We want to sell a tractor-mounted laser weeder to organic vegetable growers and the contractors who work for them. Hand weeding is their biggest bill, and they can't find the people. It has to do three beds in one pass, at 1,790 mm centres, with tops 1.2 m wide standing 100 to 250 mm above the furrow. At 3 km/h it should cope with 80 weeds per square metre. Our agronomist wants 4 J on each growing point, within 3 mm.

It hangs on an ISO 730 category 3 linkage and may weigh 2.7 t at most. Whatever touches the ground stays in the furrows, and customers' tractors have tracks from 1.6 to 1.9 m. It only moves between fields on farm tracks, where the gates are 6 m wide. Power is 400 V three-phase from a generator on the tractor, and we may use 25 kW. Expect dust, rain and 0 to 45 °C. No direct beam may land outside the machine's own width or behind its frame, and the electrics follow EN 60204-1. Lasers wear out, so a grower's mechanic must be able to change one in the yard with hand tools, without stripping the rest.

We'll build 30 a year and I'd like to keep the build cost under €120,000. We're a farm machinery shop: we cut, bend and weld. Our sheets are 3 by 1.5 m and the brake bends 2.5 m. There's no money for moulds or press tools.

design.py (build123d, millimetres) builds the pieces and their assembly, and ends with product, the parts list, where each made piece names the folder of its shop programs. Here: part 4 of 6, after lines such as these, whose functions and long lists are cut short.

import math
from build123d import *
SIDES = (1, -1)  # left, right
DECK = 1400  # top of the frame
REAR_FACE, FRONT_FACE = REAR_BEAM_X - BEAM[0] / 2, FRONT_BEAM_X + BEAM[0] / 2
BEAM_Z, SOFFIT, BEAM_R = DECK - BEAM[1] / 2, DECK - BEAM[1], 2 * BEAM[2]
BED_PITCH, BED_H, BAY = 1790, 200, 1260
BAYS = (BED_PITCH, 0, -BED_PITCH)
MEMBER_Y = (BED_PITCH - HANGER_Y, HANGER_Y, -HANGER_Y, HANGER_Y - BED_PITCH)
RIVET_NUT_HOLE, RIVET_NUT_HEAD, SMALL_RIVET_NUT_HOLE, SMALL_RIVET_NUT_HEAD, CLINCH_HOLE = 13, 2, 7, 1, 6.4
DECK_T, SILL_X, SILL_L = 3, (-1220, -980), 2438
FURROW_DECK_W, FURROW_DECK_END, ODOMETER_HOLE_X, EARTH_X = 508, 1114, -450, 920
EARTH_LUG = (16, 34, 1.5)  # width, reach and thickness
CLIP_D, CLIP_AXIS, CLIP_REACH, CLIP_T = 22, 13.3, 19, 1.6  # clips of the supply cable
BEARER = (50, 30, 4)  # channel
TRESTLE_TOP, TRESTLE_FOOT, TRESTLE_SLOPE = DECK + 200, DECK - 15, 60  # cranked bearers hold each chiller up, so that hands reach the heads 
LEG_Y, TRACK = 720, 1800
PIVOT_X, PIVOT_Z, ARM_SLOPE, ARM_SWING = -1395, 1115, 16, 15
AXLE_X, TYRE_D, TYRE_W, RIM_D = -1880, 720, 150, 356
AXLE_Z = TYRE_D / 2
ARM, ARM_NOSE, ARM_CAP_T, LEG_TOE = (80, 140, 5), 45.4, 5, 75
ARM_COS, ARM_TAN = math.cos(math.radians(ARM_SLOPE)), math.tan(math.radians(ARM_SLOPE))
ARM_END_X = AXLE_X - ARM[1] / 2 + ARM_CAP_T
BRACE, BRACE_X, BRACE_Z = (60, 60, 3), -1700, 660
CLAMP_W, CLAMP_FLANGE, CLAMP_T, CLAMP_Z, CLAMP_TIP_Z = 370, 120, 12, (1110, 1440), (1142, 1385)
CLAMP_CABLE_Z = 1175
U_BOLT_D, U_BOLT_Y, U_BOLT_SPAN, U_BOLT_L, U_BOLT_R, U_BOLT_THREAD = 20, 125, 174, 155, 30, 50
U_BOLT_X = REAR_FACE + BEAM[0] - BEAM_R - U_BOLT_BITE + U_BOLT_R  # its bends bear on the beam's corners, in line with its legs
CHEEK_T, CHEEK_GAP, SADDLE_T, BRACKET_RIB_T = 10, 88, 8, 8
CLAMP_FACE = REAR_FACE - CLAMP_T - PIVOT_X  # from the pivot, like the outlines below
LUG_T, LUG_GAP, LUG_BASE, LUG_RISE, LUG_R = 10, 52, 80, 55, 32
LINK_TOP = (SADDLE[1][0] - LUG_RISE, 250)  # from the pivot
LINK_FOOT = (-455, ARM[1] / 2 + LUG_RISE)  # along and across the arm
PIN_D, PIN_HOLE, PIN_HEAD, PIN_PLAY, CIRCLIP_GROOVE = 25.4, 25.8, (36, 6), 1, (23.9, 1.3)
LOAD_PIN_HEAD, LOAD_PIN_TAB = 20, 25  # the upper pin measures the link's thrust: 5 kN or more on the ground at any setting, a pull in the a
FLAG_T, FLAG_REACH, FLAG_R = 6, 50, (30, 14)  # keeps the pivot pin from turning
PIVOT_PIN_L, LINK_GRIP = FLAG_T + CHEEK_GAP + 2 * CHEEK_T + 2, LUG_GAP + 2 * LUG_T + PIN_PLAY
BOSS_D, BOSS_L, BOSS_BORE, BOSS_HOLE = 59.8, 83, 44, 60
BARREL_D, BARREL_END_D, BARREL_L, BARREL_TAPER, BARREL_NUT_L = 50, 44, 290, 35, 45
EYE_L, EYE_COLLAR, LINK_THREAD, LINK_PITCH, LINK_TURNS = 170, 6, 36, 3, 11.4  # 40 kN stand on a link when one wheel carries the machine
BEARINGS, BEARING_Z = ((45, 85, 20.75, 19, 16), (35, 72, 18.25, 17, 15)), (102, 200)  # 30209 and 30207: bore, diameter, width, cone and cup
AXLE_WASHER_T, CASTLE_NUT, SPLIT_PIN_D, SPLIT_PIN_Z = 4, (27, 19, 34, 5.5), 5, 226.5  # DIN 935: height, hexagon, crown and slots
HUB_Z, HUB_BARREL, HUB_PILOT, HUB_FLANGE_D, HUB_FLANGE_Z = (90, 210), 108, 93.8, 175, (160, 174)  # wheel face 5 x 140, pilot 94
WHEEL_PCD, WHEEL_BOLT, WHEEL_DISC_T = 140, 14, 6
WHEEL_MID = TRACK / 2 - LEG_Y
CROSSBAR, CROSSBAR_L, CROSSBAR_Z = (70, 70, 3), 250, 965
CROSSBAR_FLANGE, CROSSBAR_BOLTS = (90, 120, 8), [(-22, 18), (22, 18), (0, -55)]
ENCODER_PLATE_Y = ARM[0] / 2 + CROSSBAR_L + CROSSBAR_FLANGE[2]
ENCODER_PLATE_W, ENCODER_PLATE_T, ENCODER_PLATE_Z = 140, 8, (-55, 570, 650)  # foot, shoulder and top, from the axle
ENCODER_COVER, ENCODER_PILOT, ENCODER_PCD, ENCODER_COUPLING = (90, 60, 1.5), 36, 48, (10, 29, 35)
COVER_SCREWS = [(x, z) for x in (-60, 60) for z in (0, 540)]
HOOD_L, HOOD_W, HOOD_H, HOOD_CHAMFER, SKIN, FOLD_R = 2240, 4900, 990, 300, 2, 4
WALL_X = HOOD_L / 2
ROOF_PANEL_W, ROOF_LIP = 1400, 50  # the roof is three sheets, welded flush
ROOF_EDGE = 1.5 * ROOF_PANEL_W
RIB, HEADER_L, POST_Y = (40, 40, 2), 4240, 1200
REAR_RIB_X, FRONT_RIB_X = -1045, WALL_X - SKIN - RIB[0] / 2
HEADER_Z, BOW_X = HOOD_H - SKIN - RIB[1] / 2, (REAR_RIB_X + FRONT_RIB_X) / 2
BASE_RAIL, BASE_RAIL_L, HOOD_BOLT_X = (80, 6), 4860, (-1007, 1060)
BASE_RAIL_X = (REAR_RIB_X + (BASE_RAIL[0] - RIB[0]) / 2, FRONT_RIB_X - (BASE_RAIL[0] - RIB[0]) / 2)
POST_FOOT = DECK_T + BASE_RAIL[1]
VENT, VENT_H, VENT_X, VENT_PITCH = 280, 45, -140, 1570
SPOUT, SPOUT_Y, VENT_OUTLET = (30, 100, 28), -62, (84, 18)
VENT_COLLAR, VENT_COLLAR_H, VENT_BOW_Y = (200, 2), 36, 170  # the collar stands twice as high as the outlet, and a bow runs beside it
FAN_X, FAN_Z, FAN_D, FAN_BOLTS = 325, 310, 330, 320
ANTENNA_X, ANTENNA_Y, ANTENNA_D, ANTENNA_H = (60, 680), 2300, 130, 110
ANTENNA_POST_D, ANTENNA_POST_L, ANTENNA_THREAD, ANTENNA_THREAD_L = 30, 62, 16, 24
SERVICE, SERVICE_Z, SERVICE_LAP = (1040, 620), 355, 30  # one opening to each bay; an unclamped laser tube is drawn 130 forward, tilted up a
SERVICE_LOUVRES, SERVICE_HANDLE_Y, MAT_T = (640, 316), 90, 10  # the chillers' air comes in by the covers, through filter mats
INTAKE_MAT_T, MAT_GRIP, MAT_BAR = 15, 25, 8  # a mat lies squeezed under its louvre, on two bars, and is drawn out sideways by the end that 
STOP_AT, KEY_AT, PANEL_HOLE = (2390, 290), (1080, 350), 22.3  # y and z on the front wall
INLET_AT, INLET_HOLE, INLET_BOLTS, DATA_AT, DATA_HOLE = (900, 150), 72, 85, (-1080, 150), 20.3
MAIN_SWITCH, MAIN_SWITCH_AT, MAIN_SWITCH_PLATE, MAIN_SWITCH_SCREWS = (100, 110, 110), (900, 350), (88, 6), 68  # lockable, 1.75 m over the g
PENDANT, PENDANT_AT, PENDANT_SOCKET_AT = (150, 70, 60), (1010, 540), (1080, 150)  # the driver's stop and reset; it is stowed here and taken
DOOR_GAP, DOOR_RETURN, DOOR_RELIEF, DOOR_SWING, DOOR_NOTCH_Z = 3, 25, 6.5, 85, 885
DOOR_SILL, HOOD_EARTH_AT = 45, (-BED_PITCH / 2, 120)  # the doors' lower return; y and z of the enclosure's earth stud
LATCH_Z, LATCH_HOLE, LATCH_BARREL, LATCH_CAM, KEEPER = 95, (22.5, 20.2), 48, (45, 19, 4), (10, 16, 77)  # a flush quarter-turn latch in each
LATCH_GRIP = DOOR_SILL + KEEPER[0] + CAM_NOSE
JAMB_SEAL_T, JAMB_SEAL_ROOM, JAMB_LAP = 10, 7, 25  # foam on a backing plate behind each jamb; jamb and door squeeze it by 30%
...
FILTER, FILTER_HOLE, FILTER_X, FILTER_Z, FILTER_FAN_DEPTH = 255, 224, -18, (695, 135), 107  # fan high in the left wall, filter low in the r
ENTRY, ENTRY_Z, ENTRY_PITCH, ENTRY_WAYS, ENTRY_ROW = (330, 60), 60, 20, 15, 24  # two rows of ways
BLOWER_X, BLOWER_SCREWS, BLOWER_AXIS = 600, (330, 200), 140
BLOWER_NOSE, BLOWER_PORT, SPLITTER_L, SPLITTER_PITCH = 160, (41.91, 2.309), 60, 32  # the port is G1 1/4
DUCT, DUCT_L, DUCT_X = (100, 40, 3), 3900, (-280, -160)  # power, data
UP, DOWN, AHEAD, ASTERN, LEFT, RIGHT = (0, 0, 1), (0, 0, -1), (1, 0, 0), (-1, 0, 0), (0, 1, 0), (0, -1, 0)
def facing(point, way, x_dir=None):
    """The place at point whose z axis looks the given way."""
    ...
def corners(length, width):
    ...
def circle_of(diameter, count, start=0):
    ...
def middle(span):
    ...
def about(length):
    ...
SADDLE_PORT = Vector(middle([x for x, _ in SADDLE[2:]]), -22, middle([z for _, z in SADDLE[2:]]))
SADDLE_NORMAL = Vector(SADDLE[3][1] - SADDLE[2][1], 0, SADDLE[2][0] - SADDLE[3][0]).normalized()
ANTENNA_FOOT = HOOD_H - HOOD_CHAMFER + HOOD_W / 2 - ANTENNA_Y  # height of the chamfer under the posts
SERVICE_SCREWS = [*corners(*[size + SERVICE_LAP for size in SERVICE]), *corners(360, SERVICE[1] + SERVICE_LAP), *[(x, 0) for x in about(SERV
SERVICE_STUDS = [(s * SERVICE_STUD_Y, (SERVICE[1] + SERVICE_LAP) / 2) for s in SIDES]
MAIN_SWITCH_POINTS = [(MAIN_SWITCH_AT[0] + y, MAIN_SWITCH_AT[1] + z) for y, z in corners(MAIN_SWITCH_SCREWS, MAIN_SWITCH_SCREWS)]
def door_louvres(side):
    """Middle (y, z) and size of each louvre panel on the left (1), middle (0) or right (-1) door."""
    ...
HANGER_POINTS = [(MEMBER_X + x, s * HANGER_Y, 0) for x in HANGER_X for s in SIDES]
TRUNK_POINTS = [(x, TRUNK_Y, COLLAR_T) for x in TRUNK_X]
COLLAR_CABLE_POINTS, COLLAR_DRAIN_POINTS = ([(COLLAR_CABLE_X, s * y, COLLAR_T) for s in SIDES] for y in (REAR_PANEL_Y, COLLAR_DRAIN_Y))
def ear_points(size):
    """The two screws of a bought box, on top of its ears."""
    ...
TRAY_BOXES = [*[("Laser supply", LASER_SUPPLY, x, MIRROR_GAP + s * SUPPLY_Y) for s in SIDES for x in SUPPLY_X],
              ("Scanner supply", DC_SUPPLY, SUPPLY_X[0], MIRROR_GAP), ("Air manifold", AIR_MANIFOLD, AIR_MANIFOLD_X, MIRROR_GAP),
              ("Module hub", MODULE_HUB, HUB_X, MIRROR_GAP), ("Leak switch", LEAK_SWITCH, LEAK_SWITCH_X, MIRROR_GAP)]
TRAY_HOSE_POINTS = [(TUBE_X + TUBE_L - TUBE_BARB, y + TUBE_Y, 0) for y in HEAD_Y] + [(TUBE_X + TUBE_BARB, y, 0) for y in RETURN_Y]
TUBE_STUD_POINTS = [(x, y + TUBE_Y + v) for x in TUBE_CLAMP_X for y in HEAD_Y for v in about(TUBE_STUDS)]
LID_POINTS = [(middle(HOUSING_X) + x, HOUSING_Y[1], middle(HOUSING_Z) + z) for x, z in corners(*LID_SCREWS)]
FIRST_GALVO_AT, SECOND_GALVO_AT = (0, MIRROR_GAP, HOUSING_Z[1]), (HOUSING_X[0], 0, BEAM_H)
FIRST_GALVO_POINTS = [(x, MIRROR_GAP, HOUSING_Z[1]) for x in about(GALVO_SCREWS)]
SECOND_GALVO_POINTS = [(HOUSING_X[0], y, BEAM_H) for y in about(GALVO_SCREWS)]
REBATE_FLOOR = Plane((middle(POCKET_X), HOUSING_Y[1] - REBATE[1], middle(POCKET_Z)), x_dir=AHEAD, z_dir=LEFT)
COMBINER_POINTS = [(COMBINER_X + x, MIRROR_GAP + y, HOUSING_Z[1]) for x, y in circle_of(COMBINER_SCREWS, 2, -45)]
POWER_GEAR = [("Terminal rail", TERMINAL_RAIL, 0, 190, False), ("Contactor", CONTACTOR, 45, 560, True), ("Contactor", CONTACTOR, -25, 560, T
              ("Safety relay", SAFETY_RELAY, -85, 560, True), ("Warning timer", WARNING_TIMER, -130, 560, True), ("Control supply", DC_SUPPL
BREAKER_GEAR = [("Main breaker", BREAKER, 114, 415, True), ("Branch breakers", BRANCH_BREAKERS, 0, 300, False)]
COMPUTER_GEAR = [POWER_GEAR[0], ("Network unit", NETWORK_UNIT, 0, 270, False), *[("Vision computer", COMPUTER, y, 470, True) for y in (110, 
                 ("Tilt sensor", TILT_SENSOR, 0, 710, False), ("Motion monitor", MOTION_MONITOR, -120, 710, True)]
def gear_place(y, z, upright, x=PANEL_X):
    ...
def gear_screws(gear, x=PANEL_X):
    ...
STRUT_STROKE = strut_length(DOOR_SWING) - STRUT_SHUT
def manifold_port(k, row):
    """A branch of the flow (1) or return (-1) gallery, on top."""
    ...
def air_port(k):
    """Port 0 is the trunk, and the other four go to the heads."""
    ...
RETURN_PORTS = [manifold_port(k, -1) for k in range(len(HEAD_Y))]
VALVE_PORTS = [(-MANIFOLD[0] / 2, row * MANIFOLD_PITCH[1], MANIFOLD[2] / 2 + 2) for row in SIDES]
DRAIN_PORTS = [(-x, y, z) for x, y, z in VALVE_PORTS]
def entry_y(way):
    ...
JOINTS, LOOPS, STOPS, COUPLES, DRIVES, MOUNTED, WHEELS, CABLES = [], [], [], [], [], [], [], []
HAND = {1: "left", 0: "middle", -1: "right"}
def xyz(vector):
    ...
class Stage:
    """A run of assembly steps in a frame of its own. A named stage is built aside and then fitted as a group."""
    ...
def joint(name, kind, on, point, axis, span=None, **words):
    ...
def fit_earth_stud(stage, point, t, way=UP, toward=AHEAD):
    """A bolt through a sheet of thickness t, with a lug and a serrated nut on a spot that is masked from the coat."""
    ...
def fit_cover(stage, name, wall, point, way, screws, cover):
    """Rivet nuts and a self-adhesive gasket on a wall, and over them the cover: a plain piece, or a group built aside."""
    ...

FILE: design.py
def build_wheel_leg(line, s):
    hand, y, out = HAND[s], s * LEG_Y, (0, s, 0)
    pivot = Pos(PIVOT_X, y, PIVOT_Z)
    along_arm = pivot * Rot(0, -ARM_SLOPE, 0)
    top, foot = (pivot * Pos(LINK_TOP[0], 0, LINK_TOP[1])).position, (along_arm * Pos(LINK_FOOT[0], 0, LINK_FOOT[1])).position
    axle = facing((AXLE_X, y, AXLE_Z), out, (-s, 0, 0))

    bracket = Stage(f"{hand} bracket")
    clamp = bracket.put("Clamp channel", Pos(REAR_FACE, y, BEAM_Z))
    stop = bracket.put("Droop stop", pivot * Pos(CLAMP_FACE, 0, 0), ASTERN, 130, weld=clamp)
    saddle = bracket.put("Bracket saddle", pivot, ASTERN, 130, weld=clamp)
    cheeks = bracket.put("Bracket cheek", [pivot * Pos(0, v, 0) for v in about(CHEEK_GAP + CHEEK_T)], ASTERN, 200, weld=clamp + saddle)
    for cheek, flip in zip(cheeks, (180, 0)):
        bracket.put("Bracket rib", Pos(REAR_FACE - CLAMP_T, y, CLAMP_TIP_Z[1] - BRACKET_RIB_T) * Rot(flip, 0, 0), ASTERN, 130, weld=clamp + [cheek])
    bracket.put("Link lug", [Pos(top) * Pos(0, v, 0) * Rot(0, -90, 0) for v in about(LUG_GAP + LUG_T)], ASTERN, weld=saddle)
    for v in about(2 * U_BOLT_Y):  # dropped through the slot in the sill, then swung round the beam
        back = (U_BOLT_X, y + v, BEAM_Z)
        line.put("U-bolt", Pos(back), UP, 200)
        line.steps[-1]["turn"] = {"at": back, "axis": UP, "angle": math.copysign(90, -v)}
    bracket.fasten("Large grommet", [(REAR_FACE, y, CLAMP_CABLE_Z)], AHEAD, press=clamp)
    bracket.fasten("Small grommet", [pivot.position + SADDLE_PORT], SADDLE_NORMAL, press=saddle)
    line.add(bracket, ASTERN, 60)
    line.fasten("Lock nut M20", [(REAR_FACE - CLAMP_T, y + v, BEAM_Z + z) for v, z in corners(2 * U_BOLT_Y, U_BOLT_SPAN)], ASTERN)

    arm = Stage(f"{hand} arm", body=f"{hand} arm")
    tube = arm.put(f"{hand.title()} wheel arm", along_arm)
    boss = arm.put("Pivot boss", pivot * Rot(90, 0, 0), LEFT, 100, weld=tube)
    leg = arm.put("Wheel leg", facing((AXLE_X, y, AXLE_Z), ASTERN, UP), DOWN, weld=tube)
    arm.put("Arm cap", Pos(ARM_END_X, y, PIVOT_Z - (PIVOT_X - ARM_END_X) * ARM_TAN), ASTERN, weld=tube)
    arm.put("Link lug", [Pos(foot) * Pos(0, v, 0) * Rot(0, -ARM_SLOPE, 0) for v in about(LUG_GAP + LUG_T)], UP, weld=tube)
    tie = arm.put("Brace tie", Pos(AXLE_X + ARM[1] / 2, y, BRACE_Z + BRACE[1] / 2), AHEAD, weld=leg)
    arm.put("Brace post", facing((BRACE_X, y, BRACE_Z), ASTERN, UP), AHEAD, weld=tube + tie)
    arm.put("Stub axle", axle, (0, -s, 0), 290, weld=leg)
    bar = arm.put("Crossbar", facing((AXLE_X, y + s * ARM[0] / 2, CROSSBAR_Z), UP, out), out, weld=tube)
    arm.put("Crossbar flange", axle * Pos(0, CROSSBAR_Z - AXLE_Z, ARM[0] / 2 + CROSSBAR_L), out, weld=bar)
    arm.fasten("Small grommet", [(AXLE_X, y + s * ARM[0] / 2, CROSSBAR_Z)], out, CROSSBAR_L + 20, press=tube)
    for v in SIDES:
        arm.fasten("Pivot bush", [(PIVOT_X, y + v * BOSS_L / 2, PIVOT_Z)], (0, v, 0), press=boss)
    line.add(arm, ASTERN, 150)
    flag = pivot.position + Vector(LEFT) * (CHEEK_GAP / 2 + CHEEK_T + FLAG_T)
    spindle = Stage(f"{hand} pivot pin", facing(flag, RIGHT, UP))
    spindle.put("Pin flag", Location(), DOWN, weld=spindle.put("Pivot pin", Location()))
    line.add(spindle, [(0, PIVOT_PIN_L - FLAG_T + 2, 0), (-200, 0, 0)])
    line.fasten("Flange bolt M8x16", [flag + Vector(UP) * FLAG_REACH], LEFT)

    rise = (top - foot).normalized()
    link, reach, over = facing((top + foot) / 2, rise, Vector(LEFT).cross(rise)), (top - foot).length / 2, Rot(0, 180, 0)
    barrel = line.put("Turnbuckle barrel", link, UP, 120, f"{hand} turnbuckle")  # it is set while the linkage carries the machine
    jam = line.also("Jam nut", link * Pos(0, 0, BARREL_L / 2), f"{hand} jam nut")
    line.also("Upper link eye", link * Pos(0, 0, reach), f"{hand} upper eye")
    eye = line.also("Lower link eye", link * over * Pos(0, 0, reach), f"{hand} lower eye")
    for piece, point, body in (("Link pin", foot, arm.body), ("Load pin", top, "frame")):
        head = point + Vector(RIGHT) * (LINK_GRIP - PIN_PLAY) / 2
        pin = line.put(piece, facing(head, LEFT, AHEAD), RIGHT, LINK_GRIP + 8, body)
        line.fasten("Circlip", [head + Vector(LEFT) * LINK_GRIP], LEFT, 12, body, snap=pin)
    line.fasten("Threadlock button screw M5x10", [head + Vector(LOAD_PIN_TAB, -EAR_T, 0)], RIGHT)

    hub = Stage(f"{hand} hub", axle, f"{hand} wheel")
    shell = hub.put("Wheel hub", Location())
    for size, place, way in (("Large", Pos(0, 0, BEARING_Z[0]), DOWN), ("Small", Pos(0, 0, BEARING_Z[1]) * over, UP)):
        hub.put(f"{size} wheel bearing outer ring", place, way, press=shell)
        hub.also(f"{size} wheel bearing inner ring", place, arm.body)
    hub.put("Hub seal", Pos(0, 0, HUB_Z[0]), DOWN, press=shell)
    odometer = Stage(f"{hand} odometer", axle * Pos(0, 0, ENCODER_PLATE_Y), arm.body)
    plate = odometer.put("Encoder plate", Location())
    odometer.fasten("Small grommet", [(0, CROSSBAR_Z - AXLE_Z, ENCODER_PLATE_T)], UP, press=plate)
    odometer.put("Wheel encoder", Pos(0, 0, ENCODER_PLATE_T), UP)
    shaft = odometer.also("Wheel encoder shaft", Pos(0, 0, ENCODER_PLATE_T), hub.body)
    odometer.fasten("Threadlock screw M3x12", [(u, v, 0) for u, v in circle_of(ENCODER_PCD, 3, 90)], DOWN)
    coupling = odometer.put("Encoder coupling", Pos(0, 0, -ENCODER_COUPLING[2] - 5), DOWN, body=hub.body, clamp=shaft)

    end = Stage(place=axle, body=arm.body)
    end.add(hub, UP, 160)
    end.fasten("Axle washer", [(0, 0, BEARING_Z[1])], UP)
    end.put("Axle nut", Pos(0, 0, BEARING_Z[1] + AXLE_WASHER_T), UP)
    end.put("Split pin", facing((0, CASTLE_NUT[2] / 2, SPLIT_PIN_Z), LEFT, AHEAD), LEFT)
    end.put("Hub cap", Pos(0, 0, HUB_Z[1]), UP, body=hub.body, press=shell, clamp=coupling)
    end.put("Rim", Pos(0, 0, WHEEL_MID), UP, 180, hub.body)
    WHEELS.append([hub.body, *end.also("Tyre", Pos(0, 0, WHEEL_MID), hub.body)])
    end.fasten("Threadlock wheel bolt", [(u, v, HUB_FLANGE_Z[1] + WHEEL_DISC_T) for u, v in circle_of(WHEEL_PCD, 5)], UP, body=hub.body)
    end.add(odometer, UP, 60)
    face = ENCODER_PLATE_Y + ENCODER_PLATE_T
    end.fasten("Flange bolt M8x16", [(u, CROSSBAR_Z - AXLE_Z + v, face) for u, v in CROSSBAR_BOLTS], UP)
    end.put("Encoder cover", Pos(0, 0, face), UP)
    end.fasten("Threadlock button screw M5x8", [(u, v, face + ENCODER_COVER[2]) for u, v in COVER_SCREWS], UP)
    line.steps += end.steps

    turns, pitch = 360 * LINK_TURNS, LINK_PITCH
    joint(arm.body, "hinge", "frame", pivot.position, LEFT, about(2 * ARM_SWING), holds_by=barrel + eye, after={f"{hand} jam nut": turns})
    joint(f"{hand} upper eye", "hinge", "frame", top, LEFT, about(2 * ARM_SWING))
    joint(f"{hand} jam nut", "screw", f"{hand} upper eye", top, rise, (0, turns), pitch=pitch)
    joint(f"{hand} turnbuckle", "screw", f"{hand} upper eye", top, -rise, about(2 * turns), pitch=pitch)
    joint(f"{hand} lower eye", "slide", f"{hand} upper eye", foot, -rise, about(4 * pitch * LINK_TURNS))  # it screws out of the barrel without turning
    STOPS.extend([{"joint": f"{hand} jam nut", "at": 0, "between": jam + barrel}, {"joint": arm.body, "at": -ARM_SWING, "between": tube + stop},
                  {"joint": arm.body, "at": ARM_SWING, "between": barrel + eye}])
    COUPLES.append({"follows": f"{hand} turnbuckle", "drive": f"{hand} lower eye", "ratio": 180 / pitch, "between": barrel + eye, "unit": True})  # the barrel drives: a pitch a turn at each eye
    LOOPS.append({"between": [f"{hand} lower eye", arm.body], "at": xyz(foot), "axis": LEFT})
    joint(hub.body, "hinge", arm.body, (AXLE_X, s * TRACK / 2, AXLE_Z), LEFT)


def build_head(name, place):
    head = Stage(name, place)
    housing = head.put("Scan housing", Location())
    for which, point, way, normal, flange, screws in (("first", FIRST_GALVO_AT, UP, (1, -1, 0), AHEAD, FIRST_GALVO_POINTS),
                                                      ("second", SECOND_GALVO_AT, ASTERN, (0, 1, -1), LEFT, SECOND_GALVO_POINTS)):
        axis, galvo = f"{name} {which} mirror", Stage(f"{name} {which} galvo", place)
        stator = galvo.put("Galvo stator", facing(point, way, flange))
        rotor = galvo.also("Galvo rotor", facing(point, way, normal), axis)
        galvo.put(f"{which.title()} mirror", facing(point, way, normal), -Vector(way), 10, axis, glue=rotor)
        head.add(galvo, way, 70)
        head.fasten("Threadlock screw M3x8", [Vector(screw) + Vector(way) * 3 for screw in screws], way)
        joint(axis, "hinge", "frame", (place * Pos(point)).position, way, about(2 * MIRROR_SWING))
        DRIVES.append({"joint": axis, "by": stator + rotor, "rated": 0.02, "peak": 0.036, "speed": 2200})
    combiner = Stage(f"{name} combiner", place * facing((COMBINER_X, MIRROR_GAP, BEAM_H), (-1, -1, 0), (1, -1, 0)))
    combiner.put("Beam combiner", Location(), UP, 15, glue=combiner.put("Combiner holder", Location()))
    head.add(combiner, LEFT, 50)
    head.fasten("Threadlock screw M3x35", COMBINER_POINTS, UP)
    head.put("Aiming camera", facing((COMBINER_X, HOUSING_Y[0], BEAM_H), RIGHT, AHEAD), RIGHT, 20)
    coupler = Stage(f"{name} coupler", place * facing((HOUSING_X[1], TUBE_Y, BEAM_H), AHEAD))
    socket = coupler.put("Laser coupler", Location())
    coupler.put("Focusing lens", Pos(0, 0, LENS_Z + LENS[1]), UP, 35, glue=socket)
    coupler.put("Neck seal", Location(), UP, 35, press=socket)
    head.add(coupler, AHEAD, 40)
    lid = facing((middle(HOUSING_X), HOUSING_Y[1], middle(HOUSING_Z)), LEFT, AHEAD)
    board = LID_T + STANDOFF_H
    head.put("Lid gasket", Location(REBATE_FLOOR), LEFT, 20, glue=housing)
    head.put("Housing lid", lid, LEFT, 20)
    head.fasten("Standoff", [(x, y + LID_T, z) for x, y, z in LID_POINTS], LEFT)
    circuit = head.put("Head board", lid * Pos(0, 0, board), LEFT, 20)
    head.put("Heat sink", lid * Pos(*HEAT_SINK_AT, board + BOARD[2]), LEFT, 20, glue=circuit)
    head.fasten("Threadlock screw M3x8", [(x, y + board + BOARD[2], z) for x, y, z in LID_POINTS], LEFT)
    return head


def build_tray(hand, y):
    tray = Stage(f"{hand} tray", Pos(0, y, TRAY_Z))
    plate = tray.put("Optical tray", Location())
    cross = tray.put("Cross rib", [Pos(x, 0, -TRAY_T) * Rot(0, 0, 90) for x in CROSS_RIB_X], DOWN, weld=plate)  # stitch welded from both sides, clamped flat
    tray.put("Tray rib", [Pos(0, v, -TRAY_T) for v in TRAY_RIB_Y], DOWN, weld=plate + cross)
    tray.fasten("Large grommet", [(TRAY_CABLE_X, v, 0) for v in TRAY_CABLE_Y], UP, press=plate)
    tray.fasten("Small grommet", TRAY_HOSE_POINTS, UP, press=plate)
    fit_earth_stud(tray, (TRAY_EARTH_X, MIRROR_GAP, 0), TRAY_T, toward=ASTERN)
    tray.put("Head seat", [Pos(HEAD_X, v, 0) for v in HEAD_Y], UP)
    tray.fasten("Air fitting", [(HEAD_X - SEAT_D / 2, v, AIR_PORT_Z) for v in HEAD_Y], ASTERN)
    for k, v in enumerate(HEAD_Y, 1):
        tray.add(build_head(f"{hand} head {k}", tray.place * Pos(HEAD_X, v, 0)), UP, 60)
    tray.fasten("Threadlock screw M5x35", [(HEAD_X + u, v + w, -TRAY_T) for v in HEAD_Y for u, w in HEAD_SCREWS], DOWN)
    for k, v in enumerate(HEAD_Y, 1):
        nozzle, glass = Stage(f"{hand} nozzle {k}", tray.place * Pos(HEAD_X, v, 0)), WINDOW_SEAT[1] + WINDOW[1]
        nozzle.put("Air nozzle", Location())
        nozzle.put("Exit window", Pos(0, 0, glass), UP)
        nozzle.put("Window seal", Pos(0, 0, (glass + HOUSING_Z[0]) / 2), UP)  # the housing squeezes it by a fifth
        tray.add(nozzle, DOWN, 40)
    tray.fasten("Flange bolt M8x70", [(x, v, -TRAY_T) for x, v in TUBE_STUD_POINTS], DOWN, 80)
    for z, way in ((0, UP), (BEAM_H - TUBE_CLAMP[2], DOWN)):
        tray.put("Flange nut M8", [facing((x, v, z), way) for x, v in TUBE_STUD_POINTS], UP, 70)
    tray.put("Tube clamp", [Pos(x, v + TUBE_Y, BEAM_H) * Rot(180, 0, 0) for x in TUBE_CLAMP_X for v in HEAD_Y], UP, 70)
    for k, v in enumerate(HEAD_Y, 1):
        laser = Stage(f"{hand} laser {k}", tray.place * facing((TUBE_X, v + TUBE_Y, BEAM_H), AHEAD, UP))
        tube = laser.put("Laser tube", Location())
        liners = [laser.put("Tube liner", Pos(0, 0, x - TUBE_X), way, 660, press=tube) for x, way in zip(TUBE_CLAMP_X, (DOWN, UP))]
        laser.fasten("Anode boot", [(TUBE_NECK[0] / 2, 0, TUBE_L - TUBE_POLE)], AHEAD, press=tube)
        tray.add(laser, [(28, 0, 0), (0, 0, 120)])
        for x, liner in zip(TUBE_CLAMP_X, liners):
            tray.put("Tube clamp", Pos(x, v + TUBE_Y, BEAM_H), UP, clamp=liner)
    tray.fasten("Flange nut M8", [(x, v, BEAM_H + TUBE_CLAMP[2]) for x, v in TUBE_STUD_POINTS], UP)
    tray.put("Detection camera", [Pos(CAMERA_X, s * CAMERA_Y, 0) for s in SIDES], UP)
    ears = [(CAMERA_X, s * CAMERA_Y + v, EAR_T) for s in SIDES for v in about(CAMERA_SCREWS)]
    for piece, size, x, v in TRAY_BOXES:
        tray.put(piece, Pos(x, v, 0), UP, 120)
        ears += [(x + u, v, z) for u, _, z in ear_points(size)]
    tray.fasten("Threadlock button screw M5x10", ears, UP, 90)
    return tray


MANIFOLD_PLACE = Pos(MANIFOLD_X, 0, MANIFOLD_Z) * Rot(0, 0, 90)


def build_module(line, s):
    module = Stage(f"{HAND[s]} module", Pos(0, s * BED_PITCH, MODULE_FLOOR))
    seat = TRAY_Z - TRAY_T - MOUNT_H - MODULE_FLOOR
    bearers = module.put("Tray bearer", [Pos(x, 0, seat - BEARER[1]) * Rot(180, 0, 90) for x in TRAY_MOUNT_X])
    bearers += module.also("Manifold bearer", Pos(MANIFOLD_X, 0, MANIFOLD_Z) * Rot(180, 0, 90))
    for x, bearer in zip(TRAY_MOUNT_X, bearers):
        module.put("Mount stool", [Pos(x, k * TRAY_MOUNT_Y, seat) * Rot(180, 0, 90) for k in SIDES], UP, weld=[bearer])
    for k in SIDES:
        side, y = Stage(f"{module.name} {HAND[k]} side", module.place), k * MODULE_SCREW_Y
        sheet = side.put(f"{HAND[k].title()} module side", Location(), weld=bearers)
        side.fasten("Clinch nut", [(x, y, MODULE_T) for x in LOWER_SCREW_X], UP, press=sheet)
        for x, v, way in ((MODULE_X[0] + MODULE_T, k * HATCH_SCREW_Y, AHEAD), (MODULE_X[1] - MODULE_T, y, ASTERN)):
            side.fasten("Clinch nut", [(x, v, z) for z in END_SCREW_Z], way, press=sheet)
        module.add(side, (0, k, 0), 60)
    module.put("Light bar", [Pos(x, 0, MODULE_T) * Rot(0, 0, 90) for x in LIGHT_X], [(0, 0, 40), (70, 0, 0), (0, 0, 300)])
    module.put("LED strobe", [Pos(x, 0, MODULE_T) * Rot(180, 0, 90) for x in LIGHT_X], DOWN)
    screws = [(x, k * y) for x in LIGHT_X for y in (MODULE_SCREW_Y, LED_SCREW_Y) for k in SIDES]
    longer = [(x, s * MODULE_SCREW_Y) for x in LIGHT_X[:2]]
    module.fasten("Threadlock screw M5x12", [(x, y, 0) for x, y in screws if (x, y) not in longer], DOWN)
    if s:
        module.put("Beam stop", Pos(middle(LIGHT_X), 0, -BEAM_STOP_T * (s < 0)) * Rot(90 - 90 * s, 0, 0), DOWN)
        module.fasten("Threadlock button screw M5x16", [(x, y, -BEAM_STOP_T) for x, y in longer], DOWN)
    stop = Stage(f"{module.name} rear stop", module.place * Pos(0, 0, MODULE_T))
    strip = stop.put("Rear beam stop", Location())
    stop.fasten("Clinch nut", [(REAR_STOP_SCREW_X, k * MODULE_SCREW_Y, BEAM_STOP_T) for k in SIDES], UP, press=strip)
    module.add(stop, UP, MODULE_H)
    for k in SIDES:
        module.fasten(f"Threadlock button screw M5x{16 if k == s else 10}", [(REAR_STOP_SCREW_X, k * MODULE_SCREW_Y, -BEAM_STOP_T * (k == s))], DOWN)
        for piece, point, way in (("Emission lamp", (LAMP_X, k * MODULE_W / 2, LAMP_Z), (0, k, 0)), ("Emission lamp", (MODULE_X[0], k * REAR_PANEL_Y, REAR_LAMP_Z), ASTERN),
                                  ("Rear stop button" if s else "Sounder", (MODULE_X[0], k * REAR_PANEL_Y, REAR_BUTTON_Z), ASTERN)):
            module.fasten(piece, [point], way, 60)
            module.fasten("Lamp nut", [Vector(point) - Vector(way) * MODULE_T], -Vector(way), LAMP_DEPTH)
    water = Stage(f"{module.name} manifold", module.place * MANIFOLD_PLACE)
    water.put("Manifold", Location())
    water.put("Flow switch", [Pos(port) for port in RETURN_PORTS], UP)
    water.put("Shut-off valve", [facing(port, ASTERN, RIGHT) for port in VALVE_PORTS], ASTERN)
    water.put("Drain cock", [facing(port, AHEAD, LEFT) for port in DRAIN_PORTS], AHEAD)
    module.add(water, UP, MODULE_H)
    module.fasten("Threadlock button screw M5x10", [(MANIFOLD_PLACE * Pos(ear)).position for ear in ear_points(MANIFOLD)], UP)
    mounts = [(x, k * TRAY_MOUNT_Y) for x in TRAY_MOUNT_X for k in SIDES]
    module.fasten("Rubber mount", [(x, y, seat) for x, y in mounts], UP)
    module.fasten("Flange nut M8", [(x, y, seat - BEARER[2]) for x, y in mounts], DOWN, 60)
    collar = module.put("Module collar", Pos(0, 0, MODULE_H), UP)
    for piece in ("Tray seal", "Bay gasket"):
        module.put(piece, Pos(0, 0, MODULE_H + COLLAR_T), UP, glue=collar)
    for piece, points in (("Large grommet", TRUNK_POINTS), ("Small grommet", COLLAR_CABLE_POINTS), ("Drain valve", COLLAR_DRAIN_POINTS)):
        module.fasten(piece, [(x, y, MODULE_H + z) for x, y, z in points], UP, press=collar)
    module.add(build_tray(HAND[s], s * BED_PITCH), UP, 100)
    module.fasten("Flange nut M8", [(x, y, TRAY_Z - MODULE_FLOOR) for x, y in mounts], UP)
    module.put("Lower cover", Location(), DOWN)
    module.fasten("Threadlock button screw M5x10", [(x, k * MODULE_SCREW_Y, -LOWER_COVER_T) for x in LOWER_SCREW_X for k in SIDES], DOWN)
    module.put("Module front", Pos(MODULE_X[1], 0, 0) * Rot(0, 0, 180), AHEAD)
    hatch = Stage(f"{HAND[s]} hatch", module.place * Pos(MODULE_X[0], 0, 0))
    hatch.put("Module hatch", Location())
    fit_handle(hatch, facing((-SKIN, 0, HATCH_HANDLE_Z), ASTERN, LEFT))
    module.add(hatch, ASTERN, 60)
    for x, y, way in ((MODULE_X[0] - SKIN, HATCH_SCREW_Y, ASTERN), (MODULE_X[1] + SKIN, MODULE_SCREW_Y, AHEAD)):
        module.fasten("Threadlock button screw M5x10", [(x, k * y, z) for k in SIDES for z in END_SCREW_Z], way)
    line.add(module, DOWN, 200)
    line.fasten("Flange bolt M10x35", [(x, s * BED_PITCH + y, MODULE_FLOOR + MODULE_H - MODULE_T) for x, y, _ in HANGER_POINTS], DOWN)


def fit_handle(stage, place):
    out = place.z_axis.direction
    stage.put("Handle", place, out)
    stage.fasten("Threadlock button screw M6x12", [(place * Pos(x, 0, -SKIN)).position for x in about(HANDLE_PITCH)], -out)


def build_service_cover(name, point):
    cover = Stage(f"{name} service cover", facing(point, AHEAD, LEFT) * Pos(0, 0, SMALL_RIVET_NUT_HEAD))
    sheet = cover.put("Service cover", Location())
    hoods = cover.put("Intake louvre", [Pos(x, y, SKIN) for x, y in corners(*SERVICE_LOUVRES)], UP, weld=sheet)
    for s in SIDES:
        fit_handle(cover, Pos(s * SERVICE_HANDLE_Y, 0, SKIN) * Rot(0, 0, 90))
    for (x, y), hood in zip(corners(*SERVICE_LOUVRES), hoods):
        out = math.copysign(1, x)
        cover.put("Intake mat", Pos(x + out * MAT_GRIP / 2, y, SKIN + (LOUVRE_RISE - LOUVRE_T) / 2), (out, 0, 0), LOUVRE_PANEL[0] + 80, rests=[hood])
    return cover

def build_cabinet(name, y, gear, breakers=()):
    cabinet = Stage(f"{name} cabinet", Pos(CABINET_X, y, CABINET_Z))
    shell = cabinet.put("Cabinet shell", Location())
    mouth = -CABINET[0] / 2
    cabinet.put("Cabinet lip", [Pos(mouth, 0, CABINET[2] / 2 + z) for z in about(CABINET[2] - CABINET_LIP)], ASTERN, weld=shell)
    cabinet.put(f"{name.title()} mounting plate", Location(), UP, CABINET[2], weld=shell)
    if breakers:
        cabinet.put("Breaker plate", Location(), UP, CABINET[2], weld=shell)
    cabinet.put("Cabinet top", Pos(0, 0, CABINET[2]), UP, weld=shell)
    cabinet.put("Cabinet base", Location(), DOWN, weld=shell)
    cabinet.put("Cable entry", Pos(-mouth, 0, ENTRY_Z), AHEAD, snap=shell)
    fit_earth_stud(cabinet, (CABINET_EARTH_X, 0, 0), CABINET_BASE[2])
    for units, x in ((gear, PANEL_X), (breakers, BREAKER_PLATE_X)):
        for unit in units:
            cabinet.put(unit[0], gear_place(*unit[2:], x), ASTERN, 280)
            cabinet.fasten("Threadlock button screw M5x10", gear_screws([unit], x), ASTERN, 280)
    for piece, s, z in zip(("Filter fan", "Exit filter"), SIDES, FILTER_Z):
        cabinet.put(piece, facing((FILTER_X, s * CABINET[1] / 2, z), (0, s, 0), AHEAD), (0, s, 0), FILTER_FAN_DEPTH + 10, snap=shell)
    fit_cover(cabinet, "Cabinet", shell, (mouth, 0, CABINET[2] / 2), ASTERN, CABINET_SCREWS, "Power cabinet cover" if breakers else "Cabinet cover")
    return cabinet


def build_services(line):
    deck = DECK + DECK_T
    feet = [(CHILLER_X + x, y + v, TRESTLE_TOP) for y in BAYS for x, v in corners(*CHILLER_FEET)]
    feet += [(CABINET_X + x, s * BED_PITCH / 2 + v, deck) for s in SIDES for x, v in corners(*CABINET_FEET)]
    line.fasten("Rubber mount", feet, UP)
    line.fasten("Flange nut M8", [(x, y, DECK if z == deck else z - BEARER[2]) for x, y, z in feet], DOWN)
    for s in SIDES:
        fit_earth_stud(line, (EARTH_X, s * BED_PITCH / 2, deck), DECK_T)
    for bed in HAND:
        build_module(line, bed)
    line.add(build_cabinet("power", BED_PITCH / 2, POWER_GEAR, BREAKER_GEAR), UP, 60)
    line.add(build_cabinet("computer", -BED_PITCH / 2, COMPUTER_GEAR), UP, 60)
    line.put("Chiller", [Pos(CHILLER_X, y, CHILLER_Z) for y in BAYS], UP)
    line.fasten("Flange nut M8", [(x, y, z + MOUNT_H + CABINET_BASE[2]) for x, y, z in feet], UP)
    line.put("Blower", Pos(BLOWER_X, -BED_PITCH / 2, deck), UP)
    line.put("Air splitter", facing((BLOWER_X - BLOWER_NOSE, -BED_PITCH / 2, deck + BLOWER_AXIS), ASTERN, UP), ASTERN)
    clips = [(BLOWER_X + x, (BED_PITCH + BLOWER_SCREWS[1]) / 2) for x in about(BLOWER_SCREWS[0])]
    line.put("Cable clip", [Pos(x, y - CLIP_REACH, deck) for x, y in clips], UP)
    line.fasten("Threadlock button screw M5x8", [(x, y, deck + CLIP_T) for x, y in clips], UP, 12)
    line.put("Cable duct", [Pos(x, 0, deck) * Rot(0, 0, 90) for x in DUCT_X], UP)
    line.fasten("Threadlock button screw M5x10", [(BLOWER_X + x, y - BED_PITCH / 2, deck + EAR_T) for x, y in corners(*BLOWER_SCREWS)]
                + [(x, s * BED_PITCH / 2, deck + DUCT[2]) for x in DUCT_X for s in SIDES], UP)


def stiles(side):
    """For each stile of a door: its y, the way to its hinge lug, and whether a gas spring lies on that side too."""
    if side == 0:
        return [(s * (POST_Y - STILE_OFFSET), -s, True) for s in SIDES]
    return [(side * (POST_Y + STILE_OFFSET), side, True), (side * OUTER_STILE_Y, side, False)]


def build_hood(line):
    hood, across = Stage("enclosure", Pos(0, 0, DECK)), Rot(0, 0, 90)
    rear_rail = hood.put("Rear base rail", Pos(BASE_RAIL_X[0], 0, DECK_T))
    rear_posts = hood.put("Wall post", [facing((REAR_RIB_X, s * POST_Y, POST_FOOT), ASTERN, UP) for s in SIDES], UP, weld=rear_rail)
    rear_header = hood.put("Header", Pos(REAR_RIB_X, 0, HEADER_Z) * across, UP, weld=rear_posts)
    bows = hood.put("Roof bow", [Pos(BOW_X, ROOF_EDGE - k * ROOF_PANEL_W, HEADER_Z) for k in range(4)], AHEAD, weld=rear_header)
    between = {side: hood.put("Roof bow", [Pos(BOW_X, side * VENT_PITCH - s * VENT_BOW_Y, HEADER_Z) for s in SIDES if s != -side], AHEAD, weld=rear_header) for side in HAND}
    front_header = hood.put("Header", Pos(FRONT_RIB_X, 0, HEADER_Z) * across, AHEAD, weld=sum(between.values(), bows))
    front_posts = hood.put("Wall post", [facing((FRONT_RIB_X, s * POST_Y, POST_FOOT), AHEAD, UP) for s in SIDES], DOWN, weld=front_header)
    front_rail = hood.put("Front base rail", Pos(BASE_RAIL_X[1], 0, DECK_T), DOWN, weld=front_posts)
    for y, way, sprung in (stile for side in HAND for stile in stiles(side)):
        hinge = Vector(HINGE_X, y + way * (STILE_T + HINGE_SHOULDER) / 2, HINGE_Z)
        hood.put("Hinge lug", Pos(hinge), DOWN, weld=rear_header)
        if sprung:
            hood.put("Strut anchor", Pos(STRUT_FOOT[0], y, STRUT_FOOT[1]), ASTERN, weld=[rear_posts[y < 0]])
    hood.put("Latch keeper", [Pos(DOOR_SILL - WALL_X, y, DECK_T) for y in BAYS], ASTERN, weld=rear_rail)
    walls = hood.put("Middle front panel", Pos(WALL_X - SKIN, 0, 0), AHEAD, weld=front_rail + front_posts)  # skins are stitch welded, their seams sealed
    roofs = {}
    for k, side in enumerate(HAND):
        roofs[side] = roof = hood.put(f"{HAND[side].title()} roof panel", Pos(0, side * ROOF_PANEL_W, HOOD_H), UP, weld=bows[k:k + 2] + between[side] + rear_header + front_header)
        hood.put("Vent collar", Pos(VENT_X, side * VENT_PITCH, HOOD_H), UP, weld=roof)
        cap = hood.put("Vent cap", Pos(VENT_X, side * VENT_PITCH, HOOD_H), UP, weld=roof)
        hood.put("Vent spout", Pos(VENT_X - VENT / 2, side * VENT_PITCH + SPOUT_Y, HOOD_H), UP, weld=cap)
    ends, backings = [], []
    for s, bow, post in zip(SIDES, bows[::3], front_posts):
        foot = hood.put("Roof bow", Pos(BOW_X, s * (HOOD_W / 2 - SKIN - RIB[0] / 2), POST_FOOT + RIB[1] / 2), (0, s, 0), weld=rear_rail + front_rail)  # the same tube holds the end wall's foot
        ends += hood.put(f"{HAND[s].title()} end panel", Location(), (0, s, 0), weld=foot + [bow])
        walls += hood.put("Outer front panel", Pos(WALL_X - SKIN / 2, 0, 0) * Rot(0, 0, 90 - 90 * s), AHEAD, weld=front_rail + [post, ends[-1]])
        backings += hood.put("Jamb backing", Pos(JAMB_BACKING_X + SKIN / 2, 0, 0) * Rot(0, 0, 90 - 90 * s), ASTERN, weld=ends[-1:])
        hood.put("Door jamb", Pos(SKIN / 2 - WALL_X, 0, 0) * Rot(0, 0, 90 - 90 * s), ASTERN, weld=ends[-1:])
    inward = (0, -1, -1)
    hood.put("Antenna backing", [facing((x, ANTENNA_Y, ANTENNA_FOOT), inward) * Pos(0, 0, SKIN) for x in ANTENNA_X], DOWN, HOOD_H, weld=ends[:1])
    hood.put("Antenna post", [Pos(x, ANTENNA_Y, ANTENNA_FOOT) for x in ANTENNA_X], UP, weld=ends[:1])
    for side, wall in zip((0, *SIDES), walls):
        hood.put("Clinch pin", [facing((WALL_X, side * BED_PITCH + y, SERVICE_Z + z), AHEAD) for y, z in SERVICE_STUDS], ASTERN, crimp=[wall])
    for side, roof in roofs.items():
        hood.put("Filter mat", facing((VENT_X, side * VENT_PITCH, HOOD_H - SKIN), DOWN, AHEAD), DOWN, glue=roof)
    hood.fasten("Antenna", [(x, ANTENNA_Y, ANTENNA_FOOT + ANTENNA_POST_L) for x in ANTENNA_X], UP)

    fan = facing((FAN_X, SKIN - HOOD_W / 2, FAN_Z), LEFT, AHEAD)
    motor = hood.put("Fan frame", fan, LEFT) + hood.also("Fan impeller", fan, "fan")
    hood.fasten("Threadlock button screw M6x12", [(FAN_X + x, -HOOD_W / 2, FAN_Z + z) for x, z in corners(FAN_BOLTS, FAN_BOLTS)], RIGHT)
    joint("fan", "hinge", "frame", (hood.place * fan * Pos(0, 0, 50)).position, LEFT)
    DRIVES.append({"joint": "fan", "by": motor, "rated": 0.4, "peak": 0.8, "speed": 8400})
    for piece, spots in (("Stop button", [(s * STOP_AT[0], STOP_AT[1]) for s in SIDES]), ("Key switch", [KEY_AT])):
        hood.fasten(piece, [(WALL_X, *spot) for spot in spots], AHEAD)
        hood.fasten("Contact block", [(WALL_X - SKIN, *spot) for spot in spots], ASTERN)
    hood.fasten("Data socket", [(WALL_X, *DATA_AT)], AHEAD)
    hood.fasten("Pendant socket", [(WALL_X, *PENDANT_SOCKET_AT)], AHEAD)
    hood.fasten("Socket nut", [(WALL_X - SKIN, *spot) for spot in (DATA_AT, PENDANT_SOCKET_AT)], ASTERN)
    hood.put("Power inlet", facing((WALL_X, *INLET_AT), AHEAD, LEFT), AHEAD)
    spots = [(INLET_AT[0] + y, INLET_AT[1] + z) for y, z in corners(INLET_BOLTS, INLET_BOLTS)]
    hood.fasten("Screw M5x16", [(WALL_X + 6, *spot) for spot in spots], AHEAD)
    hood.fasten("Lock nut M5", [(WALL_X - SKIN, *spot) for spot in spots], ASTERN)
    hood.put("Main switch", facing((WALL_X - SKIN, *MAIN_SWITCH_AT), ASTERN, LEFT), ASTERN)
    hood.put("Main switch handle", facing((WALL_X, *MAIN_SWITCH_AT), AHEAD, UP), AHEAD)
    hood.fasten("Threadlock button screw M5x16", [(WALL_X + MAIN_SWITCH_PLATE[1], *spot) for spot in MAIN_SWITCH_POINTS], AHEAD)
    fit_earth_stud(hood, (WALL_X - SKIN, *HOOD_EARTH_AT), SKIN, ASTERN, DOWN)
    interlocks = [Pos(INTERLOCK_X, y, POST_FOOT) for y in INTERLOCK_Y] + [Pos(COVER_INTERLOCK_X, y, POST_FOOT) * Rot(0, 0, 180) for y in BAYS]
    hood.put("Door interlock", interlocks, UP)
    hood.fasten("Threadlock button screw M5x8", [(place * Pos(0, y, EAR_T)).position for place in interlocks for y in about(INTERLOCK_SCREWS)], UP)
    line.put("Threshold seal", Pos(THRESHOLD_X - THRESHOLD_SEAL[0] / 2, 0, DECK + DECK_T), UP, glue=["Door threshold-1"])
    line.add(hood, UP, HOOD_H)
    for y in MEMBER_Y:  # the rear bolts go in by the doorways, the front ones by the service openings
        bay = min(BAYS, key=lambda bay: abs(bay - y))
        for x, path in zip(HOOD_BOLT_X, ([(0, 0, 120), (-300, 0, 0)], [(0, 0, SERVICE_Z), (0, bay - y, 0), (300, 0, 0)])):
            line.put("Flange bolt M10x35", Pos(x, y, DECK + POST_FOOT), path)
    for side in HAND:
        y, up = side * BED_PITCH, -1 if side else 1
        line.put("Chiller plenum", facing((CHILLER_BACK - PLENUM_DEPTH, y, DECK + OUTLET_Z + up * PLENUM_RISE), AHEAD, (0, up, 0)), ASTERN, 200)
        line.fasten("Threadlock button screw M5x10", [(CHILLER_BACK - PLENUM[2], y + v, DECK + OUTLET_Z + z) for v, z in corners(*OUTLET_SCREWS)], ASTERN)
    for s, backing, post in zip(SIDES, backings, rear_posts):
        line.put("Jamb seal", Pos(JAMB_BACKING_X - JAMB_SEAL_ROOM / 2, 0, DECK) * Rot(0, 0, 90 - 90 * s), [(0, -150 * s, 0), (-60, 0, 0)], glue=[backing])
        line.put("Post seal", Pos(REAR_RIB_X - (RIB[0] + POST_SEAL[0]) / 2, s * POST_Y, DECK), ASTERN, glue=[post])
    for side in HAND:
        build_door(line, side)
    for side, wall in zip((0, *SIDES), walls):
        point = (WALL_X, side * BED_PITCH, DECK + SERVICE_Z)
        fit_cover(line, "Service", [wall], point, AHEAD, SERVICE_SCREWS, build_service_cover(HAND[side], point))
    line.put("Cab pendant", hood.place * facing((WALL_X, *PENDANT_AT), AHEAD, UP), AHEAD, magnet=walls[:1])


def build_door(line, side):
    name = f"{HAND[side]} door"
    door = Stage(name, Pos(0, 0, DECK), name)
    leaf = door.put(name.capitalize(), Pos(-WALL_X, 0, 0))
    door.put("Door stile", [Pos(HINGE_X, y, HINGE_Z) for y, _, _ in stiles(side)], AHEAD, weld=leaf)
    for (y, z), size in door_louvres(side):
        door.put("Louvre panel" if size == LOUVRE_PANEL else "Top louvre panel", facing((-WALL_X, y, z), ASTERN, RIGHT), ASTERN, weld=leaf)
    anchor = facing((SKIN - WALL_X, STRAP_Y[side], STRAP_Z), AHEAD, UP)
    door.put("Clinch stud", anchor, ASTERN, crimp=leaf)
    door.put("Pull strap", anchor, AHEAD)
    door.put("Flange nut M8", anchor * Pos(0, 0, STRAP[2]), AHEAD)
    fit_handle(door, facing((-WALL_X, HANDLE_Y[side], HANDLE_Z), ASTERN, LEFT))
    intakes = [(side * TOP_LOUVRE_AT[0], TOP_LOUVRE_AT[1])] if side else [(s * MIDDLE_LOUVRES[1][0], MIDDLE_LOUVRES[1][1]) for s in SIDES]
    door.put("Top filter mat" if side else "Filter mat", [facing((SKIN - WALL_X, y, z), AHEAD, LEFT) for y, z in intakes], AHEAD, glue=leaf)
    seal = Pos(SKIN + PLENUM_SEAL[1] / 2 - WALL_X, side * BED_PITCH, OUTLET_Z + (-PLENUM_RISE if side else PLENUM_RISE))
    door.put("Plenum seal", seal * Rot(0, 0, 180 * (side < 0)), AHEAD, glue=leaf)
    door.put("Outer top seal" if side else "Middle top seal", Pos(-WALL_X, side * middle(OUTER_DOOR_TOP), DOOR_TOP) * Rot(0, 0, -90), UP, glue=leaf)
    joint(name, "hinge", "frame", (HINGE_X, middle([y for y, _, _ in stiles(side)]), DECK + HINGE_Z), LEFT, (0, DOOR_SWING))
    hinge, screws = JOINTS[-1], []
    latch, keyhole = f"{name} latch", facing((-WALL_X, side * BED_PITCH, LATCH_Z), ASTERN, LEFT)
    unit = door.put("Latch housing", keyhole, ASTERN, 70) + door.also("Latch spindle", keyhole, latch)
    door.put("Latch nut", keyhole * facing((0, 0, -SKIN), DOWN), AHEAD, 70)
    joint(latch, "hinge", name, (door.place * keyhole * Pos(0, 0, -LATCH_BARREL / 2)).position, AHEAD, (0, 90), holds_by=unit)  # its stops and detents are inside it
    hinge["after"] = {latch: 90}
    STOPS.append({"joint": name, "at": 0, "between": leaf + [f"Latch keeper-{2 - side}"]})
    for k, (y, way, sprung) in enumerate(stiles(side), 1):
        face, out = y + way * STILE_T / 2, Vector(0, way, 0)
        screws.append(("Hinge screw", Vector(HINGE_X, face, DECK + HINGE_Z), out, HINGE_SHOULDER))
        if sprung:
            strut, offset = f"{name} gas spring {k}", out * STRUT_SHOULDER / 2
            top, foot = (Vector(x, face, DECK + z) + offset for x, z in (STRUT_TOP, STRUT_FOOT))
            rise = (top - foot).normalized()
            kind = "Locking" if k == 1 else "Gas"  # the spring beside the pull strap is bought with a locking sleeve
            cylinder = line.put(f"{kind} spring cylinder", facing(top, rise, Vector(LEFT).cross(rise)), ASTERN, 80, strut)
            rod = line.also(f"{kind} spring rod", facing(foot, rise, Vector(LEFT).cross(rise)), strut + " rod")
            hinge["holds_by"] = cylinder + rod
            if k == 1:
                line.also("Locking sleeve", facing(foot, rise, Vector(LEFT).cross(rise)), strut + " rod", snap=rod)
            line.fasten("Gas spring screw", [foot + offset], out)
            screws.append(("Gas spring screw", top - offset, out, STRUT_SHOULDER))
            joint(strut, "hinge", name, top, LEFT, (-DOOR_SWING - 30, 0))
            joint(strut + " rod", "slide", strut, foot, -rise, (-2, math.ceil(STRUT_STROKE)))  # past centre, it draws the door shut; the end of its stroke stops the open door
            LOOPS.append({"between": [strut + " rod", "frame"], "at": xyz(foot), "axis": LEFT})
    STOPS.append({"joint": name, "at": DOOR_SWING, "between": hinge["holds_by"]})
    line.add(door, [(-80, 0, 0), (0, 0, HOOD_H)])  # its upper spring screws and cam go in after it, by the service opening and over or past the chiller
    for piece, seat, out, shoulder in screws:
        over_chiller = [out * (shoulder + 13), (0, side * BED_PITCH - seat.Y, CHILLER_Z + CHILLER[2] + 30 - seat.Z), (HOOD_L - 400, 0, 0), (0, 0, -SERVICE_Z), (700, 0, 0)]
        line.put(piece, facing(seat + out * shoulder, out), out if piece == "Hinge screw" else over_chiller, shoulder + 13, name)
    cam, past_chiller = door.place * keyhole * Pos(0, 0, -LATCH_GRIP), [(45, 0, 0), (0, CHILLER[1] / 2 + 100, 20), (HOOD_L + 250, 0, 0)]
    line.put("Latch cam", cam, past_chiller, body=latch)
    line.put("Threadlock button screw M6x12", cam * facing((0, 0, -LATCH_CAM[2]), DOWN), past_chiller, body=latch)



def run(d, finish, points, bodies=()):
    """A cable in straight runs between points, bent at four diameters where there is room; bodies names those of its first points."""
    points = [Vector(point) for point in points]
    bodies = [*bodies, *["frame"] * (len(points) - len(bodies))]
    legs = [b - a for a, b in zip(points, points[1:])]
    ways = [leg.normalized() for leg in legs]
    wanted = [0, *[4 * d * math.tan(math.radians(a.get_angle(b) / 2)) for a, b in zip(ways, ways[1:])], 0]
    share = [min(1, 0.98 * leg.length / max(a + b, 1)) for leg, a, b in zip(legs, wanted, wanted[1:])]
    through = [[bodies[0], xyz(points[0]), xyz(ways[0])]]
    for k in range(1, len(points) - 1):
        cut = max(wanted[k] * min(share[k - 1], share[k]), 0.5)
        through += [[bodies[k], xyz(points[k] - ways[k - 1] * cut), xyz(ways[k - 1])], [bodies[k], xyz(points[k] + ways[k] * cut), xyz(ways[k])]]
    CABLES.append({"d": d, "finish": finish, "through": [*through, [bodies[-1], xyz(points[-1]), xyz(ways[-1])]]})


MAINS, SIGNAL, HIGH_VOLTAGE, SAFETY, EARTH = "black rubber", "grey plastic", "red plastic", "orange plastic", "green plastic"
WATER, AIR = "white rubber", "light blue plastic"
LOOM_Z, RETURN_Z, FLOW_Z, UNDER_Z = TRAY_Z + 120, TRAY_Z - 80, TRAY_Z - 110, TRAY_Z - 130  # leads over the tube clamps; hoses and leads under the tray
ENTRY_LEVEL, DUCT_LEVEL, PORT_LEVEL = CABINET_Z + ENTRY_Z, DECK + 16, CHILLER_Z + CHILLER_PORT_Z
CHILLER_FACE, CABINET_FACE, SILL_EDGE = CHILLER_X + CHILLER[0] / 2, CABINET_X + CABINET[0] / 2, SILL_X[1] + 18
TRUNK_HOSE, BRANCH_HOSE, AIR_HOSE = 22, 12, 25


def hop(start, end, *via):
    """Up from one terminal, across above the tray by the (x, y) points given, and down to another."""
    return [start, *[(*point[:2], LOOM_Z) for point in (start, *via, end)], end]


def on_manifold(bay, point, shift):
    return tuple((Pos(0, bay, MODULE_FLOOR) * MANIFOLD_PLACE * Pos(Vector(point) + shift)).position)


def on_air_manifold(bay, k, rise=0):
    x, y, z = air_port(k)
    return AIR_MANIFOLD_X + x, bay + MIRROR_GAP + y, TRAY_Z + z + rise


def hub_port(bay, x, y):
    return HUB_X + x, bay + MIRROR_GAP + y, TRAY_Z + MODULE_HUB[2]


def wire_head(bay, k):
    y, beam_z = bay + HEAD_Y[k], TRAY_Z + BEAM_H
    axis, tail = y + TUBE_Y, TUBE_X + TUBE_L
    board_y = y + HOUSING_Y[1] + LID_T + STANDOFF_H + BOARD[2]
    plug = {name: (HEAD_X + middle(HOUSING_X) + u, board_y, TRAY_Z + middle(HOUSING_Z) - v) for name, (u, v) in BOARD_PLUGS.items()}
    _, (length, width, height), supply_x, supply_y = TRAY_BOXES[k]
    anode, cathode, fire, mains = [(supply_x + u, bay + supply_y + v, TRAY_Z + height) for u, v in corners(length - 20, width / 4)]
    camera = (HEAD_X + COMBINER_X, y + HOUSING_Y[0] - AIMING_CAMERA_L, beam_z)
    for d, start, end, lane in ((7, hub_port(bay, -105 + 14 * k, 0), plug["bus"], axis + 75), (4, fire, plug["laser"], axis + 60), (6, hub_port(bay, -48 + 12 * k, -55), camera, camera[1] - 45)):
        run(d, SIGNAL, [start, (*start[:2], LOOM_Z), (start[0], lane, LOOM_Z), (end[0] + 120, lane, LOOM_Z), (end[0], lane, end[2]), end])
    feed = hub_port(bay, 5 + 14 * k, 0)
    run(8, MAINS, hop(feed, mains, (feed[0], mains[1])))
    run(6, HIGH_VOLTAGE, hop(anode, (tail - TUBE_POLE, axis, beam_z + 28), (tail - TUBE_POLE, anode[1])))
    run(4, MAINS, hop(cathode, (TUBE_X + TUBE_POLE, axis, beam_z + 28), (cathode[0], axis + 35), (TUBE_X + TUBE_POLE, axis + 35)))
    x, _, z = plug["first"]
    cap = TRAY_Z + HOUSING_Z[1] + GALVO_CAP
    run(4, SIGNAL, [plug["first"], (x, board_y + 25, z), (x, board_y + 25, cap + 18), (x, y + MIRROR_GAP, cap + 18), (x, y + MIRROR_GAP, cap)])
    x, _, z = plug["second"]
    cap = HEAD_X + HOUSING_X[0] - GALVO_CAP
    run(4, SIGNAL, [plug["second"], (x, board_y + 25, z), (cap - 18, board_y + 25, z), (cap - 18, y, z), (cap, y, z)])
    x, v, z = switch = on_manifold(bay, RETURN_PORTS[k], (0, -FLOW_SWITCH[1] / 2, FLOW_SWITCH[2] / 2))
    grommet, guard = (TRAY_CABLE_X + 4.5 * (k - 1.5), bay + TRAY_CABLE_Y[1], UNDER_Z - 4.5 * k), (anode[0], bay + supply_y - 3 * width / 8, anode[2])
    run(4, SAFETY, [switch, (x + 30, v, z), (x + 90, *grommet[1:]), *hop(grommet, guard, (grommet[0], guard[1]))])


def pipe_head(bay, k):
    y, beam_z = bay + HEAD_Y[k], TRAY_Z + BEAM_H
    axis, inlet, outlet = y + TUBE_Y, TUBE_X + TUBE_L - TUBE_BARB, TUBE_X + TUBE_BARB
    flow, lane = on_manifold(bay, manifold_port(k, 1), (0, 0, BARB_H)), bay + FLOW_Y[k]
    run(BRANCH_HOSE, WATER, [flow, *[(*point, FLOW_Z) for point in (flow[:2], (flow[0] + 100, lane), (inlet - 600, lane), (inlet, axis))], (inlet, axis, beam_z - 32)])
    back, lane, arch = on_manifold(bay, RETURN_PORTS[k], (0, 0, FLOW_SWITCH[2] + BARB_H)), bay + RETURN_Y[k], beam_z + 85
    run(BRANCH_HOSE, WATER, [back, *[(*point, RETURN_Z) for point in (back[:2], (back[0] + 100, lane), (outlet, lane))], (outlet, lane, arch), (outlet, axis, arch), (outlet, axis, beam_z + 32)])
    air, port = on_air_manifold(bay, k + 1), (HEAD_X - SEAT_D / 2 - AIR_FITTING_L, y, TRAY_Z + AIR_PORT_Z)
    run(AIR_TUBE, AIR, [air, (*air[:2], LOOM_Z), (air[0], axis - 60, LOOM_Z), (port[0] - 60, axis - 60, LOOM_Z), (port[0] - 60, y, port[2]), port])


def from_cabinet(side, way):
    """From a terminal rail out through one way of the cable entry; the computer cabinet's lower row of ways serves its network unit."""
    upper = way >= ENTRY_WAYS
    _, (_, width, depth), _, z, _ = COMPUTER_GEAR[side < 0 and not upper]
    x, y, level = CABINET_X + PANEL_X - (25 if upper else depth - 15), side * BED_PITCH / 2 + entry_y(way), ENTRY_LEVEL + upper * ENTRY_ROW
    return [(x, y, CABINET_Z + z - width / 2), (x, y, level), *[(CABINET_FACE + 40, y, level)] * upper]


def in_duct(lane, y0, y):
    """Down into a duct at y0, and up out of it at y."""
    ramp = math.copysign(min(200, abs(y - y0) / 2.5), y - y0)
    return [(lane, y0, ENTRY_LEVEL), (lane, y0 + ramp, DUCT_LEVEL), (lane, y - ramp, DUCT_LEVEL), (lane, y, ENTRY_LEVEL)]


def along_duct(side, way, y):
    """From a cabinet along its duct to y."""
    start = from_cabinet(side, way)
    return [*start, *in_duct(DUCT_X[side < 0] + entry_y(way) / 4, start[0][1], y)]


def lug_end(x, y, z, toward=1):
    return x + toward * EARTH_LUG[1], y, z + 4.5


def from_rear_panel(bay, s):
    """From a rear stop button or sounder, up through the collar and out from under the sill."""
    y, z = bay + s * REAR_PANEL_Y, MODULE_FLOOR + REAR_BUTTON_Z
    return [(MODULE_X[0] + LAMP_DEPTH, y, z), (COLLAR_CABLE_X, y, z), (COLLAR_CABLE_X, y, BEAM_Z), (SILL_EDGE, y, BEAM_Z), (SILL_EDGE, y, DECK + 55)]


def wire_lights(bay):
    grommet = bay + TRAY_CABLE_Y[0]
    for k, x in enumerate(LIGHT_X):
        y, over, lamp = grommet + 7 * (k - 1), MODULE_FLOOR + 55, MODULE_FLOOR - 2
        drop = [(x + 55, y, lamp), (x + 25, y, lamp)] if k else [(x + 55, y, over), (x - 55, y, over), (x - 55, y, lamp), (x - 25, y, lamp)]
        run(5, MAINS, [*hop(hub_port(bay, -122, y - bay - MIRROR_GAP), (TRAY_CABLE_X, y, UNDER_Z)), (x + 55, y, UNDER_Z), *drop])
    for s in SIDES:
        back, z, low = bay + s * (MODULE_W / 2 - LAMP_DEPTH), MODULE_FLOOR + LAMP_Z, MODULE_FLOOR + REAR_LAMP_Z
        run(4, SIGNAL, [*hop(hub_port(bay, -122, s * 22), (TRAY_CABLE_X + 7 * s, grommet, z)), (LAMP_X + 100, grommet, z), (LAMP_X, back - 50 * s, z), (LAMP_X, back, z)])
        y = bay + s * REAR_PANEL_Y
        run(4, SIGNAL, [(LAMP_X, back, z), (LAMP_X, back - 30 * s, z), (LAMP_X, back - 30 * s, low), (LAMP_X, y, low), (MODULE_X[0] + LAMP_DEPTH, y, low)])
